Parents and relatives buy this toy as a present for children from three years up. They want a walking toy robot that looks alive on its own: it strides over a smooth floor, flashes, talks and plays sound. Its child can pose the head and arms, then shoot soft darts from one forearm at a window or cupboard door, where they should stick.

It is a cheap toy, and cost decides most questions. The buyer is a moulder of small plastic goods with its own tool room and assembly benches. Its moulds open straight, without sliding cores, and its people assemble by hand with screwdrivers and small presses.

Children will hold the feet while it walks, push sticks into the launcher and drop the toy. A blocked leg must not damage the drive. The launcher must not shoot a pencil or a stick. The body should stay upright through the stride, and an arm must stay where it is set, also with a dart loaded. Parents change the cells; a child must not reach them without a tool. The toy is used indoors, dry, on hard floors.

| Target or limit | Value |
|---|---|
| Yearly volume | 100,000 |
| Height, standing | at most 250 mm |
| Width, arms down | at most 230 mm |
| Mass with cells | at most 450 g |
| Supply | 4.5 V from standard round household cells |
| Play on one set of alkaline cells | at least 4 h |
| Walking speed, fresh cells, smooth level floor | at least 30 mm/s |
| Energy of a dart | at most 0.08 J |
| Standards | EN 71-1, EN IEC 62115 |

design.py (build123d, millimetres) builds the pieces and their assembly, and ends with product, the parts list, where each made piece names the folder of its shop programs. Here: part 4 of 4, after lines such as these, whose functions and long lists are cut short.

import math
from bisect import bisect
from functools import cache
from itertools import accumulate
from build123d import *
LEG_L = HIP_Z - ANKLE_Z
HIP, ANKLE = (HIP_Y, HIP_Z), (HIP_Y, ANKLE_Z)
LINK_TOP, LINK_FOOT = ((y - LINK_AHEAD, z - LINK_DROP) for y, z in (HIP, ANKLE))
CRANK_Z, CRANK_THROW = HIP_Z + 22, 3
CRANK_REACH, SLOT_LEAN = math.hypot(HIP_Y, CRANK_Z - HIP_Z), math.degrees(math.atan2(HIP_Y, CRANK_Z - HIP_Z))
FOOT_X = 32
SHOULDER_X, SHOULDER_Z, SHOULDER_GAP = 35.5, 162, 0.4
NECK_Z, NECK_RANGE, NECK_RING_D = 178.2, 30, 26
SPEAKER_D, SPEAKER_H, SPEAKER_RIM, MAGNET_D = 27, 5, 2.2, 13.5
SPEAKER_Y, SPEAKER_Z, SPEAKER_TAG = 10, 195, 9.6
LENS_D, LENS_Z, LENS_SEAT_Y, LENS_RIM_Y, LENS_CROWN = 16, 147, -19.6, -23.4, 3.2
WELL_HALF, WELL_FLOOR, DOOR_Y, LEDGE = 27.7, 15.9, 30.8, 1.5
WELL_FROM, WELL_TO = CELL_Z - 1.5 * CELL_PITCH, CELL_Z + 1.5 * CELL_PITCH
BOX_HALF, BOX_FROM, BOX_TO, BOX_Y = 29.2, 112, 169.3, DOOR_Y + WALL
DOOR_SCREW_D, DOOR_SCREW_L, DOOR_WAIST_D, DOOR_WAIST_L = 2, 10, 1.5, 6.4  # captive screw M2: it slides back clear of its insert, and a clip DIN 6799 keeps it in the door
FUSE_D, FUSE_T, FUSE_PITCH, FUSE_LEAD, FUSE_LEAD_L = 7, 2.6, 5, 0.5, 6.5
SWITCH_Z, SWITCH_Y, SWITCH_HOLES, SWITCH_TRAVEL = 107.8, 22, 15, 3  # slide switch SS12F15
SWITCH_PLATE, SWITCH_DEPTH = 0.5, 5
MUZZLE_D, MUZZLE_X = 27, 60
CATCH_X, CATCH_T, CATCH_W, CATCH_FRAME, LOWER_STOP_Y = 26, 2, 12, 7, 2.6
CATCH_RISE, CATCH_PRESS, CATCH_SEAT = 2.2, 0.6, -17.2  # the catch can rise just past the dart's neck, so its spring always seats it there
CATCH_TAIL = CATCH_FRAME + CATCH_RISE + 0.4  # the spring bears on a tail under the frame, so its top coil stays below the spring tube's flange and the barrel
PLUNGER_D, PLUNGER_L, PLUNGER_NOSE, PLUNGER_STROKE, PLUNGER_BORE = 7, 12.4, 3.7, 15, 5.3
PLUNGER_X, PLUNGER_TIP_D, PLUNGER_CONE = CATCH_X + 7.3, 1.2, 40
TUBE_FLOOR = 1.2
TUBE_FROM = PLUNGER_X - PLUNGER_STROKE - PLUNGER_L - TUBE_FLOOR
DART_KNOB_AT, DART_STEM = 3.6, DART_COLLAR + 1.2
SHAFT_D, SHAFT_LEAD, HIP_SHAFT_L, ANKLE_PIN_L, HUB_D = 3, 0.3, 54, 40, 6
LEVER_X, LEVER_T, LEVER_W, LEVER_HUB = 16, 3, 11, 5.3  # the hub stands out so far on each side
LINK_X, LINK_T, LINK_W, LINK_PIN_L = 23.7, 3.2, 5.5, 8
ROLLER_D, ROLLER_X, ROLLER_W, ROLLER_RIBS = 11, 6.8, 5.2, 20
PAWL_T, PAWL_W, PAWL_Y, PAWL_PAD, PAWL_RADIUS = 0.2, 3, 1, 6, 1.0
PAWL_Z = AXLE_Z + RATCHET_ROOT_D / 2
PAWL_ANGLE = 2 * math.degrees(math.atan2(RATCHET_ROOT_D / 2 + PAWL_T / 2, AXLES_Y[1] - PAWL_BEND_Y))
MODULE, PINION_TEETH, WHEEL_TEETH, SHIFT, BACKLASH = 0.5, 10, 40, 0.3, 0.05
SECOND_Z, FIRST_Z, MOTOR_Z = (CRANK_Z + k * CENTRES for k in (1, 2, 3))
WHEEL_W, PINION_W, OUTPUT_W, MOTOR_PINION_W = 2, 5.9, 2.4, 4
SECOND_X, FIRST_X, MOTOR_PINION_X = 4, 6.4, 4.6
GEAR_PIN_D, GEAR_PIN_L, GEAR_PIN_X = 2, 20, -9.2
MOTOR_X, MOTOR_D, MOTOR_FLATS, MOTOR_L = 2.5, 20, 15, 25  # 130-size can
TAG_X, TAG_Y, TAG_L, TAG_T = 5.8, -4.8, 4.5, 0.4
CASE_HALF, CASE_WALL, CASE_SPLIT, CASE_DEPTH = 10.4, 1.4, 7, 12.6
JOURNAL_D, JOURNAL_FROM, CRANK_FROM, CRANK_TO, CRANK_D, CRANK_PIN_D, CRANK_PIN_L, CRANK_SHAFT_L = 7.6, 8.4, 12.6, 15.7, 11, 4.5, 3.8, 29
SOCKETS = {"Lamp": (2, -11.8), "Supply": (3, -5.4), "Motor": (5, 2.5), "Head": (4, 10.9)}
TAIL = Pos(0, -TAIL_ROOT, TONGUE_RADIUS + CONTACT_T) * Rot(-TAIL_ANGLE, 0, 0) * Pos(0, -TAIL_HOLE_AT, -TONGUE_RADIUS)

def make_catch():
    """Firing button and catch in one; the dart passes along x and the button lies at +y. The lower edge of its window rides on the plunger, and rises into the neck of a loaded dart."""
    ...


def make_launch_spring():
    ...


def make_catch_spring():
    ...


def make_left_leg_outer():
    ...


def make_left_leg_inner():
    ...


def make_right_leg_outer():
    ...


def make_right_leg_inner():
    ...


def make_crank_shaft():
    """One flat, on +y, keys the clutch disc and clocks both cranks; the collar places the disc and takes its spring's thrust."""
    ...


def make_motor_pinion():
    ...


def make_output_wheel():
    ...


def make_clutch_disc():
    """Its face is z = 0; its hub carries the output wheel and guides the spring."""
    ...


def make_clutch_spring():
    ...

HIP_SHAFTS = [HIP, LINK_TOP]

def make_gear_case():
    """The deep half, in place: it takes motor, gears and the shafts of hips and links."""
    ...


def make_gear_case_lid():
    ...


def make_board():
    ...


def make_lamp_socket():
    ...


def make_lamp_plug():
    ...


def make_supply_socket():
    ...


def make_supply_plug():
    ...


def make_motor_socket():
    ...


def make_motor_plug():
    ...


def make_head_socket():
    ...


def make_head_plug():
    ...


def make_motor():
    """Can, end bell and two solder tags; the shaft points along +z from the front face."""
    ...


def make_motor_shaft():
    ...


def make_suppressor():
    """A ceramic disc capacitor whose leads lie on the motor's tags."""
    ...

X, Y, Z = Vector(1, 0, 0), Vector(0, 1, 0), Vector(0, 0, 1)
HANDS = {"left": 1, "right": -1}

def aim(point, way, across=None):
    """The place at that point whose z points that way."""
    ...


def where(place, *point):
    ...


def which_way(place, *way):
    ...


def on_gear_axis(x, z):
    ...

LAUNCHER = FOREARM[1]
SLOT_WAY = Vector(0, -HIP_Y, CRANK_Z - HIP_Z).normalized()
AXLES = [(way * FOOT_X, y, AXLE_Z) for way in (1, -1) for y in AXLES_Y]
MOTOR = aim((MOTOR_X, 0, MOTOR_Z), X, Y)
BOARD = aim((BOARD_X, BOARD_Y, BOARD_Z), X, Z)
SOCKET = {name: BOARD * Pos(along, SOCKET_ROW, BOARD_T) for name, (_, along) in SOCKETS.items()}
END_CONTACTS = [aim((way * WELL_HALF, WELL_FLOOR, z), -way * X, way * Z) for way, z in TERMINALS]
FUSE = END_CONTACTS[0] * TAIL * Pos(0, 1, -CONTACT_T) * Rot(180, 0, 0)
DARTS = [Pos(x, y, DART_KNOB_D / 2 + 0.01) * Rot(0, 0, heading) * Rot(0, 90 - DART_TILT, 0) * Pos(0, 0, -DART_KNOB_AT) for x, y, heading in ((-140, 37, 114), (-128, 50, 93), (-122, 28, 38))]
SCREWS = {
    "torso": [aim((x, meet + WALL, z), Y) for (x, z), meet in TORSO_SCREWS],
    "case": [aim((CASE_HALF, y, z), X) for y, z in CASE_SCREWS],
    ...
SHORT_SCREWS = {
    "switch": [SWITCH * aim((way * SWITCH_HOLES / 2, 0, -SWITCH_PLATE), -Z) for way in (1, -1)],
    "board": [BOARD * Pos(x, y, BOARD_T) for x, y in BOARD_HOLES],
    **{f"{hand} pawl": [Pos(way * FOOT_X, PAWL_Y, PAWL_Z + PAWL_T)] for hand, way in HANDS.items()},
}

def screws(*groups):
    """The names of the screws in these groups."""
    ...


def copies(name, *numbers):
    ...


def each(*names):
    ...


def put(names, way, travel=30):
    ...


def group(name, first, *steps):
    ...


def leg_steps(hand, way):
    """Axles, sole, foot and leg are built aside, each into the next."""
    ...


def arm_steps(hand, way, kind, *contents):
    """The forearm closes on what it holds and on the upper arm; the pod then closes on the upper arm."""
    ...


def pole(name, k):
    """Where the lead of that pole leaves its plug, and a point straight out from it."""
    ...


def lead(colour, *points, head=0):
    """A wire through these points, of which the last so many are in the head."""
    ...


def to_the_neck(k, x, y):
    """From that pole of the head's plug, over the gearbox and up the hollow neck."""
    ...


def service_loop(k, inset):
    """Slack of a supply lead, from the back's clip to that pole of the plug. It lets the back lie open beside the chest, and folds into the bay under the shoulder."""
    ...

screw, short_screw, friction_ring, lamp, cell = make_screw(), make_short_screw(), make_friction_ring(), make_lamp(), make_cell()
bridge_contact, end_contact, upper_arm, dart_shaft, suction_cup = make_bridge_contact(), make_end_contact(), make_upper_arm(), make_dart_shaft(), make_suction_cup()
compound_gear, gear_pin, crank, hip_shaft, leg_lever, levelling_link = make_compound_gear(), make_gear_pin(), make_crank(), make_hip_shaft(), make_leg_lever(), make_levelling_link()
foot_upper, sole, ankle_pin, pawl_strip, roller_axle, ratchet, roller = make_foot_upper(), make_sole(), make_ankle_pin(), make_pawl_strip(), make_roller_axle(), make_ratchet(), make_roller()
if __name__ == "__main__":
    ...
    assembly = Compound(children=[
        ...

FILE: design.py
        LAUNCHER * aim((TUBE_FROM + TUBE_FLOOR, 0, 0), X) * make_launch_spring(),  # Launch spring-1
        LAUNCHER * Pos(CATCH_X, 0, 0) * Rot(90, 0, 0) * make_catch(),  # Catch-1
        LAUNCHER * Pos(CATCH_X, 0, CATCH_SEAT) * make_catch_spring(),  # Catch spring-1
        *[place * dart_shaft for place in DARTS],  # Dart shaft
        *[place * Pos(0, 0, DART_STEM) * suction_cup for place in DARTS],  # Suction cup
        Location() * make_gear_case(),  # Gear case-1
        Location() * make_gear_case_lid(),  # Gear case lid-1
        MOTOR * make_motor(),  # Motor-1
        MOTOR * make_motor_shaft(),  # Motor shaft-1
        MOTOR * Pos(0, TAG_Y - TAG_T / 2, -MOTOR_L - TAG_L + 1.3) * make_suppressor(),  # Suppressor-1
        on_gear_axis(MOTOR_PINION_X, MOTOR_Z) * make_motor_pinion(),  # Motor pinion-1
        *[on_gear_axis(x, z) * compound_gear for x, z in ((FIRST_X, FIRST_Z), (SECOND_X, SECOND_Z))],  # Compound gear
        *[on_gear_axis(GEAR_PIN_X, z) * gear_pin for z in (FIRST_Z, SECOND_Z)],  # Gear pin
        on_gear_axis(-OUTPUT_W / 2, CRANK_Z) * make_output_wheel(),  # Output wheel-1
        aim((OUTPUT_W / 2, 0, CRANK_Z), X, SLOT_WAY) * make_clutch_disc(),  # Clutch disc-1
        on_gear_axis(-JOURNAL_FROM, CRANK_Z) * make_clutch_spring(),  # Clutch spring-1
        aim((0, 0, CRANK_Z), X, SLOT_WAY) * make_crank_shaft(),  # Crank shaft-1
        *[aim((0, 0, CRANK_Z), way * X, way * SLOT_WAY) * crank for way in (1, -1)],  # Crank
        *[aim((0, y, z), X) * hip_shaft for y, z in HIP_SHAFTS],  # Hip shaft
        BOARD * make_board(),  # Board-1
        SOCKET["Lamp"] * make_lamp_socket(),  # Lamp socket-1
        SOCKET["Lamp"] * make_lamp_plug(),  # Lamp plug-1
        SOCKET["Supply"] * make_supply_socket(),  # Supply socket-1
        SOCKET["Supply"] * make_supply_plug(),  # Supply plug-1
        SOCKET["Motor"] * make_motor_socket(),  # Motor socket-1
        SOCKET["Motor"] * make_motor_plug(),  # Motor plug-1
        SOCKET["Head"] * make_head_socket(),  # Head socket-1
        SOCKET["Head"] * make_head_plug(),  # Head plug-1
        Location() * make_left_leg_outer(),  # Left leg outer-1
        Location() * make_left_leg_inner(),  # Left leg inner-1
        Location() * make_right_leg_outer(),  # Right leg outer-1
        Location() * make_right_leg_inner(),  # Right leg inner-1
        *[aim((way * (LEVER_X + LEVER_T / 2), *HIP), X, Y) * leg_lever for way in (1, -1)],  # Leg lever
        *[aim((way * LINK_X, *LINK_TOP), X, Y) * levelling_link for way in (1, -1)],  # Levelling link
        *[aim((way * FOOT_X - ANKLE_PIN_L / 2, *ANKLE), X) * ankle_pin for way in (1, -1)],  # Ankle pin
        *[Pos(way * FOOT_X, 0, 0) * foot_upper for way in (1, -1)],  # Foot upper
        *[Pos(way * FOOT_X, 0, 0) * sole for way in (1, -1)],  # Sole
        *[Pos(way * FOOT_X, PAWL_Y, PAWL_Z) * pawl_strip for way in (1, -1)],  # Pawl strip
        *[aim(at, X) * roller_axle for at in AXLES],  # Roller axle
        *[aim(at, X, Y) * Rot(0, 0, (180 - PAWL_ANGLE) * (at[1] > 0)) * ratchet for at in AXLES],  # Ratchet
        *[aim(at, way * X, Z) * Pos(0, 0, ROLLER_X) * roller for at in AXLES for way in (1, -1)],  # Roller
        *[place * screw for places in SCREWS.values() for place in places],  # Screw
        *[place * short_screw for places in SHORT_SCREWS.values() for place in places],  # Short screw
    ])

    white, black, smoked, steel = "white plastic", "black plastic", "#141416 plastic", "nickel steel"
    made = [
        ("ABS", white, ["Chest", "Back", "Battery door", "Helmet front", "Helmet back", "Speaker clamp", "Left pod front", "Left pod back", "Right pod front", "Right pod back", "Fist forearm top", "Fist forearm bottom",
                        "Launcher forearm top", "Launcher forearm bottom", "Spring tube", "Left leg outer", "Left leg inner", "Right leg outer", "Right leg inner", "Levelling link", "Foot upper", "Sole"]),
        ("ABS", black, ["Fist", "Muzzle", "Gear case", "Gear case lid"]),
        ("ABS", "#62b030 paint", ["Collar"]),
        ("ABS", "silver paint", ["Upper arm"]),
        ("PC", smoked, ["Visor", "Chest lens", "Left pod lens", "Right pod lens"]),  # dark-tinted, and the lamps shine through
        ("acetal (POM)", white, ["Motor pinion", "Compound gear", "Output wheel", "Clutch disc", "Crank", "Leg lever", "Ratchet", "Plunger", "Catch"]),
        ("PP", "#5f625e plastic", ["Dart shaft"]),
        ("TPE", "#f04a1a plastic", ["Suction cup"]),
        ("TPE", "dark grey rubber", ["Roller"]),
        ("spring steel", "steel", ["Launch spring", "Catch spring", "Clutch spring", "Pawl strip"]),
        ("spring steel", steel, ["Bridge contact", "End contact"]),
        ("cold-heading steel C10C", steel, ["Roller axle", "Crank shaft"]),
        ("bolt steel 23MnB4", steel, ["Hip shaft"]),
        ("FR4", "green", ["Board"]),
    ]
    pieces = {name: {"folder": name.lower().replace(" ", "_"), "material": material, "finish": finish} for material, finish, names in made for name in names}
    for name in ("Bridge contact", "End contact", "Pawl strip"):
        pieces[name]["flexible"] = True
    # Walking loads the motor lightly, so its free speed sets the pace
    motor, switch = "brushed DC motor, size 130, slow winding, 4.5 V 0.12 A, 5000 rpm free, 0.7 mN m rated, 1.25 mN m at stall, knurled shaft", "slide switch SS12F15 with long handle, 50 V 0.5 A"
    pieces |= {
        "Screw": {"bought": "TAPPING 2.3x8"},
        "Short screw": {"bought": "TAPPING 2.3x6"},
        "Door screw": {"bought": "captive pan head screw M2 x 10, cross recess, waisted to 1.5", "material": "steel", "finish": "zinc steel", "grams": 0.25,
                       "threads": [{"male": True, "d": DOOR_SCREW_D, "pitch": 0.4, "from": [0, 0, -DOOR_WAIST_L], "to": [0, 0, -DOOR_SCREW_L]}]},
        "Door clip": {"bought": "DIN6799 1.5"},
        "Door insert": {"bought": "INSERT M2x4"},
        "Fuse": {"bought": "resettable PTC fuse, radial leads, 0.75 A hold, 6 V", "finish": "#d8b23c plastic", "grams": 0.3},
        **{f"{name} socket": {"bought": f"socket JST SM0{poles}B-SRSS-TB, {poles} poles, 50 V 1 A", "finish": "#e8e2d0 plastic", "grams": 0.1} for name, (poles, _) in SOCKETS.items()},
        **{f"{name} plug": {"bought": f"plug JST SHR-0{poles}V-S-B with crimp contacts, {poles} poles, 50 V 1 A", "finish": white, "grams": 0.05} for name, (poles, _) in SOCKETS.items()},
        "Gear pin": {"bought": "ISO2338 2x20"},
        "Ankle pin": {"bought": "ISO2338 3x40"},
        "Friction ring": {"bought": "ORING 16x1.5"},
        "Neck ring": {"bought": "ORING 10x1.5"},
        "Cell": {"bought": "CELL AA"},
        "Lamp": {"bought": "LED 3"},
        "Motor": {"bought": motor, "finish": "zinc steel", "grams": 16},
        "Motor shaft": {"bought": motor, "finish": "steel", "grams": 0.8},
        "Suppressor": {"bought": "ceramic disc capacitor 100 nF 50 V", "finish": "#c8843c plastic", "grams": 0.1},
        "Speaker": {"bought": "speaker 27 mm, 8 ohm 0.25 W", "finish": "zinc steel", "grams": 4.5},
        "Switch": {"bought": switch, "finish": steel, "grams": 0.8},
        "Switch slider": {"bought": switch, "finish": black, "grams": 0.15},
    }

    sides = [(hand, hand.title(), way, (3 - way) // 2) for hand, way in HANDS.items()]
    roller_sets = [f"{hand} {end} rollers" for hand in HANDS for end in ("front", "rear")]
    across, forward, along_barrel, to_button = [1, 0, 0], [-1, 0, 0], Vector(which_way(LAUNCHER, 1, 0, 0)), Vector(which_way(LAUNCHER, 0, 0, 1))
    hip_swing = round(math.degrees(math.asin(CRANK_THROW / CRANK_REACH)), 1)
    stride = round(4 * LEG_L * CRANK_THROW / CRANK_REACH)
    stage = -WHEEL_TEETH / PINION_TEETH
    behind = CASE_DEPTH + 0.85
    tag_x, tag_z, switch_y = MOTOR_X - MOTOR_L - TAG_L, MOTOR_Z + TAG_Y, SWITCH_Y - SWITCH_DEPTH - 2

    def hinge(name, on, moves, at, axis, **more):
        return {"name": name, "type": "hinge", "on": on, "moves": moves, "at": list(at), "axis": axis, **more}

    product = {
        "name": "Walking toy robot with dart launcher",
        "yearly": 100000,
        "pieces": pieces,
        "bodies": {
            "torso": each("Chest", "Back"),
            "head": [*each("Helmet front", "Helmet back", "Visor", "Speaker", "Speaker clamp"), "Lamp-2", "Neck ring-1", *screws("head")],
            "left arm": [*each("Left pod front", "Left pod back", "Left pod lens", "Upper arm", "Launcher forearm top", "Launcher forearm bottom", "Muzzle", "Spring tube", "Launch spring", "Catch spring", "Friction ring"), *screws("left pod", "left forearm")],
            "right arm": [*each("Right pod front", "Right pod back", "Right pod lens", "Fist forearm top", "Fist forearm bottom", "Fist"), "Upper arm-2", "Friction ring-2", *screws("right pod", "right forearm")],
            "plunger": each("Plunger"),
            "catch": each("Catch"),
            "switch": each("Switch slider"),
            "rotor": each("Motor shaft", "Motor pinion"),
            "first gear": ["Compound gear-1"],
            "second gear": ["Compound gear-2"],
            "crank": [*each("Crank shaft", "Output wheel", "Clutch disc", "Clutch spring"), *copies("Crank", 1, 2)],  # the output wheel slips on the disc at the drive's peak
            **{f"{hand} leg": [f"{title} leg outer-1", f"{title} leg inner-1", f"Leg lever-{k}", f"Ankle pin-{k}", *screws(f"{hand} leg")] for hand, title, way, k in sides},
            **{f"{hand} link": [f"Levelling link-{k}"] for hand, title, way, k in sides},
            **{f"{hand} foot": [f"Foot upper-{k}", f"Sole-{k}", f"Pawl strip-{k}", *screws(f"{hand} foot", f"{hand} pawl")] for hand, title, way, k in sides},
            **{name: [f"Roller axle-{n}", f"Ratchet-{n}", *copies("Roller", 2 * n - 1, 2 * n)] for n, name in enumerate(roller_sets, 1)},
        },
        "joins": [
            ["Collar-1", "Chest-1", "glue"], ["Chest lens-1", "Chest-1", "glue"], ["Lamp-1", "Chest lens-1", "glue"], ["Lamp-2", "Speaker clamp-1", "glue"],
            *([f"{title} pod lens-1", f"{title} pod front-1", "glue"] for hand, title, way, k in sides),
            ["Suppressor-1", "Motor-1", "solder"], ["Motor pinion-1", "Motor shaft-1", "press"],
            ["Muzzle-1", "Spring tube-1", "press"], ["Door insert-1", "Back-1", "press"], ["Door clip-1", "Door screw-1", "snap"], ["Fuse-1", "End contact-1", "solder"],
            *(join for name in SOCKETS for join in ([f"{name} socket-1", "Board-1", "solder"], [f"{name} plug-1", f"{name} socket-1", "press"])),
            *([name, "Crank shaft-1", "press"] for name in ("Clutch disc-1", "Crank-1", "Crank-2")),
            *([name, "Gear case-1", "press"] for name in copies("Hip shaft", 1, 2)),
            *([name, f"Roller axle-{n}", "press"] for n in range(1, 5) for name in (f"Ratchet-{n}", *copies("Roller", 2 * n - 1, 2 * n))),
            *([f"Suction cup-{k}", f"Dart shaft-{k}", "overmould"] for k in (1, 2, 3)),
        ],
        "joints": [
            hinge("crank", "torso", "crank", (0, 0, CRANK_Z), across),
            *(hinge(name, "torso", name, (0, 0, z), across) for name, z in (("second gear", SECOND_Z), ("first gear", FIRST_Z), ("rotor", MOTOR_Z))),
            *(hinge(f"{hand} hip", "torso", f"{hand} leg", (way * LEVER_X, *HIP), forward, range=[-hip_swing, hip_swing]) for hand, way in HANDS.items()),
            *(hinge(f"{hand} link", "torso", f"{hand} link", (way * LINK_X, *LINK_TOP), forward, range=[-hip_swing, hip_swing]) for hand, way in HANDS.items()),
            *(hinge(f"{hand} ankle", f"{hand} leg", f"{hand} foot", (way * FOOT_X, *ANKLE), forward, range=[-hip_swing, hip_swing]) for hand, way in HANDS.items()),
            # The pawls let the rollers turn forward only
            *(hinge(name, f"{name.split()[0]} foot", name, at, across) for name, at in zip(roller_sets, AXLES)),
            # The arms carry no leads and turn all round, so a hand finds no stop to break
            *(hinge(f"{hand} shoulder", "torso", f"{hand} arm", (way * SHOULDER_X, 0, SHOULDER_Z), forward, holds_by=[f"Friction ring-{k}", "Chest-1"]) for hand, title, way, k in sides),
            hinge("neck", "torso", "head", (0, 0, NECK_Z), [0, 0, 1], range=[-NECK_RANGE, NECK_RANGE], holds_by=["Neck ring-1", "Chest-1"]),
            {"name": "plunger", "type": "slide", "on": "left arm", "moves": "plunger", "at": where(LAUNCHER, PLUNGER_X, 0, 0), "axis": list(-along_barrel), "range": [0, PLUNGER_STROKE]},
            {"name": "catch", "type": "slide", "on": "left arm", "moves": "catch", "at": where(LAUNCHER, CATCH_X, 0, 0), "axis": list(to_button), "range": [-CATCH_PRESS, CATCH_RISE], "after": {"plunger": PLUNGER_STROKE}},
            {"name": "switch", "type": "slide", "on": "torso", "moves": "switch", "at": [0, SWITCH_Y, SWITCH_Z], "axis": across, "range": [0, SWITCH_TRAVEL]},
        ],
        "stops": [
            *({"joint": "neck", "at": way * NECK_RANGE, "between": ["Helmet back-1", "Chest-1"]} for way in (1, -1)),
            {"joint": "plunger", "at": 0, "between": ["Plunger-1", "Muzzle-1"]},
            {"joint": "plunger", "at": PLUNGER_STROKE, "between": ["Plunger-1", "Spring tube-1"]},
            {"joint": "catch", "at": -CATCH_PRESS, "between": ["Catch-1", "Launcher forearm bottom-1"]},
            {"joint": "catch", "at": CATCH_RISE, "between": ["Catch-1", "Launcher forearm top-1"]},
            *({"joint": "switch", "at": end, "between": ["Switch slider-1", "Switch-1"]} for end in (0, SWITCH_TRAVEL)),
        ],
        "loops": [
            *({"between": [f"{hand} leg", "crank"], "type": "slot", "at": list(Vector(way * LEVER_X, 0, CRANK_Z) + SLOT_WAY * way * CRANK_THROW), "axis": across, "along": list(SLOT_WAY)} for hand, way in HANDS.items()),
            *({"between": [f"{hand} link", f"{hand} foot"], "at": [way * LINK_X, *LINK_FOOT], "axis": across} for hand, way in HANDS.items()),
        ],
        "couples": [
            {"follows": "second gear", "drive": "crank", "ratio": stage, "between": ["Compound gear-2", "Output wheel-1"]},
            {"follows": "first gear", "drive": "second gear", "ratio": stage, "between": ["Compound gear-1", "Compound gear-2"]},
            {"follows": "rotor", "drive": "first gear", "ratio": stage, "between": ["Motor pinion-1", "Compound gear-1"]},
        ],
        # The speed is that of walking; the crank slows as its load rises to the rated torque.
        "drives": [{"joint": "crank", "by": ["Motor-1", "Motor shaft-1"], "rated": 0.03, "peak": 0.033, "speed": 372}],
        "tools": [{"on": "Muzzle-1", "at": where(LAUNCHER, MUZZLE_X, 0, 0), "payload_kg": 0.0015}],
        "rolls": {"along": [0, -1, 0], "wheels": [[name, *copies("Roller", 2 * n - 1, 2 * n)] for n, name in enumerate(roller_sets, 1)]},
        "bends": [[f"Pawl strip-{(n + 1) // 2}", f"Ratchet-{n}"] for n in range(1, 5)],
        "springs": [
            {"copy": "Launch spring-1", "from": ["left arm", where(LAUNCHER, TUBE_FROM + TUBE_FLOOR, 0, 0)], "to": ["plunger", where(LAUNCHER, PLUNGER_X - PLUNGER_NOSE, 0, 0)]},
            {"copy": "Catch spring-1", "from": ["left arm", where(LAUNCHER, CATCH_X, 0, CATCH_SEAT)], "to": ["catch", where(LAUNCHER, CATCH_X, 0, -CATCH_TAIL)]},
            {"copy": "Clutch spring-1", "from": ["crank", [-JOURNAL_FROM, 0, CRANK_Z]], "to": ["crank", [-OUTPUT_W / 2, 0, CRANK_Z]]},
        ],

        # One rail: 4.5 V from three AA cells, 0.3 A walking with sound and under 0.5 A when the clutch slips; the slide switch breaks its plus lead and so stops everything. There are no sensors.
        # The resettable fuse (0.75 A) sits on the plus contact, ahead of every lead. MOSFET Q2 guards the board against cells put in backwards.
        # Supply: socket J1, red and black leads, which run in the gaps of the back's ribs and have a service loop. The switch's middle and +x tags are wired, so it is off as drawn.
        # Motor: MOSFET Q1 (5.7 A) with a flywheel diode, socket J2 (poles 4 and 2 of five), red and blue leads behind the gearbox.
        # Speaker: bridge Q3 to Q6 from the voice chip, socket J3, yellow leads up the neck. Visor lamp: chip output, socket J3, white leads up the neck. Chest lamp: chip output, socket J4, green leads.
        "cables": [
            lead("red", where(FUSE, 0, 0, FUSE_PITCH + FUSE_LEAD / 2), (24.6, 7.6, 153.2), (20.5, 12, 152.6), (13, behind, 152.3), (3.4, behind, 152.3), (-1, behind, 149.6), (-1, behind, 146), (-1, behind, 130), (-0.9, behind, 114), (0, switch_y, SWITCH_Z + 0.6)),
            lead("red", (3, switch_y, SWITCH_Z), (1, behind, 114), (1, behind, 130), (1, behind, 146), (1.9, behind, 148.9), *service_loop(3, 1)),
            lead("black", where(END_CONTACTS[1] * TAIL, 0, 0, 0), (-21.6, 11.6, 129.6), (-19, behind, 133.6), (-13, behind, 135), (-4, 14, 136), (0, 13.85, 140), (0, behind, 146), (1.2, behind, 149.8), *service_loop(1, 0)),
            lead("red", *pole("Motor", 4), (16.4, 10, 152), (14.4, 12.4, 156), (11, behind, 157.5), (-9, behind, 157.5), (-12, behind, 157.5), (-21, 12.8, 156), (-25.6, 10, 154.5), (tag_x + 0.5, TAG_X + 0.8, tag_z)),
            lead("blue", *pole("Motor", 2), (15.4, 10.4, 150.8), (13.2, 12.4, 153.8), (10, behind, 154.6), (-9, behind, 153), (-12, behind, 152.6), (-22, 12.6, 151), (-27.4, 8.6, 151), (-28.2, 2, 152), (-28, -3, 153), (tag_x, -TAG_X, tag_z)),
            *(lead("yellow", *to_the_neck(k, x, 1.2), (2 * x, 3.6, 183.5), (2 * x, SPEAKER_Y - SPEAKER_RIM - 0.6, SPEAKER_Z - SPEAKER_TAG), head=3) for k, x in ((1, -1.2), (2, 1.2))),
            *(lead("white", *to_the_neck(k, way * 1.2, -1.2), (way * 5.6, -0.6, 188), (way * 6.4, 0, 192.6), (way * 4.4, 0.4, SPEAKER_Z), (way * 1.5, 0.4, SPEAKER_Z), head=5) for k, way in ((3, -1), (4, 1))),
            *(lead("green", *pole("Lamp", k), (19.2, 10, z), (21.6, 7, z), (21.6, -8, z), (19, -15, z + 1), (13, -16.6, 141 + k), (6, -15.8, LENS_Z + rise), (0.25, -15.8, LENS_Z + rise)) for k, z, rise in ((1, 134.4, -1.25), (2, 135.4, 1.25))),
        ],
        "order": [
            group("motor", each("Motor", "Motor shaft"), put("Motor pinion-1", X, 10)),
            group("crank shaft", "Crank shaft-1", put("Clutch disc-1", -X), put("Output wheel-1", -X), put("Clutch spring-1", -X)),
            group("board", "Board-1", put([f"{name} socket-1" for name in SOCKETS], X, 10)),
            *leg_steps("left", 1), *leg_steps("right", -1),
            group("drive", "Gear case-1", put(copies("Gear pin", 1, 2), X), put("@motor", X, 40), put("Crank-2", -X), put("@crank shaft", X, 40), put("Compound gear-2", X), put("Compound gear-1", X),
                  put("Gear case lid-1", X), put(screws("case"), X), put("Crank-1", X), put(copies("Hip shaft", 1, 2), -X, 50), put("Suppressor-1", -X, 10), put("@board", X), put(screws("board"), X),
                  put("@left leg", X, 40), put("@right leg", -X, 40)),
            group("launcher", "Spring tube-1", put("Launch spring-1", along_barrel), put("Plunger-1", along_barrel), put("Catch-1", along_barrel), put("Muzzle-1", along_barrel)),
            # The cartridge is held down by its muzzle until the forearm is shut
            *arm_steps("left", 1, "Launcher", "Catch spring-1", "@launcher"), *arm_steps("right", -1, "Fist", "Fist-1"),
            group("face", "Helmet front-1", put("Visor-1", Y)),
            group("head", "Helmet back-1", put("Speaker-1", -Y), put("Speaker clamp-1", -Y), put("Lamp-2", -Y, 10), put("@face", -Y, 40), put(screws("head"), Y), put("Neck ring-1", -Z, 8)),
            group("back", "Back-1", put("Door insert-1", Y, 10), put(copies("Bridge contact", 1, 2) + copies("End contact", 1, 2), Y), put("Fuse-1", -Y), put(each("Switch", "Switch slider"), -Y, 40), put(screws("switch"), -Y, 40)),
            {"put": ["Chest-1"]}, put("Collar-1", -Y), put("Chest lens-1", Y), put("Lamp-1", Y),
            put("@drive", Y, 80), put("@head", Y, 50), put("@left arm", Y, 90), put("@right arm", Y, 90),
            # Each lead is soldered to its own group beforehand; the plugs go in while the back lies beside the chest
            put([f"{name} plug-1" for name in SOCKETS], Y, 40), put("@back", Y, 60), put(screws("torso"), Y, 50),
            put(copies("Cell", 1, 2, 3), Y),
            group("door", "Battery door-1", put("Door screw-1", Y, 15), put("Door clip-1", -Z, 10)),
            {"put": ["@door"], "turn": {"at": [0, BOX_Y, WELL_TO + LEDGE], "axis": across, "angle": 25}, "path": [[0, 1.3, -2.8], [0, 20, 0]]},
            # Each cup is injected round its shaft
            *(step for k in (1, 2, 3) for step in (group(f"dart {k}", f"Dart shaft-{k}", {"put": [f"Suction cup-{k}"], "in_place": "poured"}), put(f"@dart {k}", Z))),
        ],
        "beside": copies("Dart shaft", 1, 2, 3) + copies("Suction cup", 1, 2, 3),
        "show": [
            {"move": {"switch": SWITCH_TRAVEL}, "light": True, "seconds": 0.3},
            {"move": {"crank": 1080, "roll": 3 * stride}, "seconds": 3, "steady": True},
            {"move": {"left shoulder": 85, "right shoulder": -30, "neck": 25}, "seconds": 1},
            {"move": {"plunger": PLUNGER_STROKE}, "seconds": 0.4},
            {"move": {"catch": CATCH_RISE}, "seconds": 0.2},
            {"move": {"catch": -CATCH_PRESS}, "seconds": 0.3},
            {"move": {"plunger": 0}, "seconds": 0.1},
            {"move": {"catch": 0, "left shoulder": 0, "right shoulder": 70, "neck": -25}, "seconds": 1},
        ],
        "spec": {"size": [200, None, 220], "grams": 300, "volts": 4.5},
    }
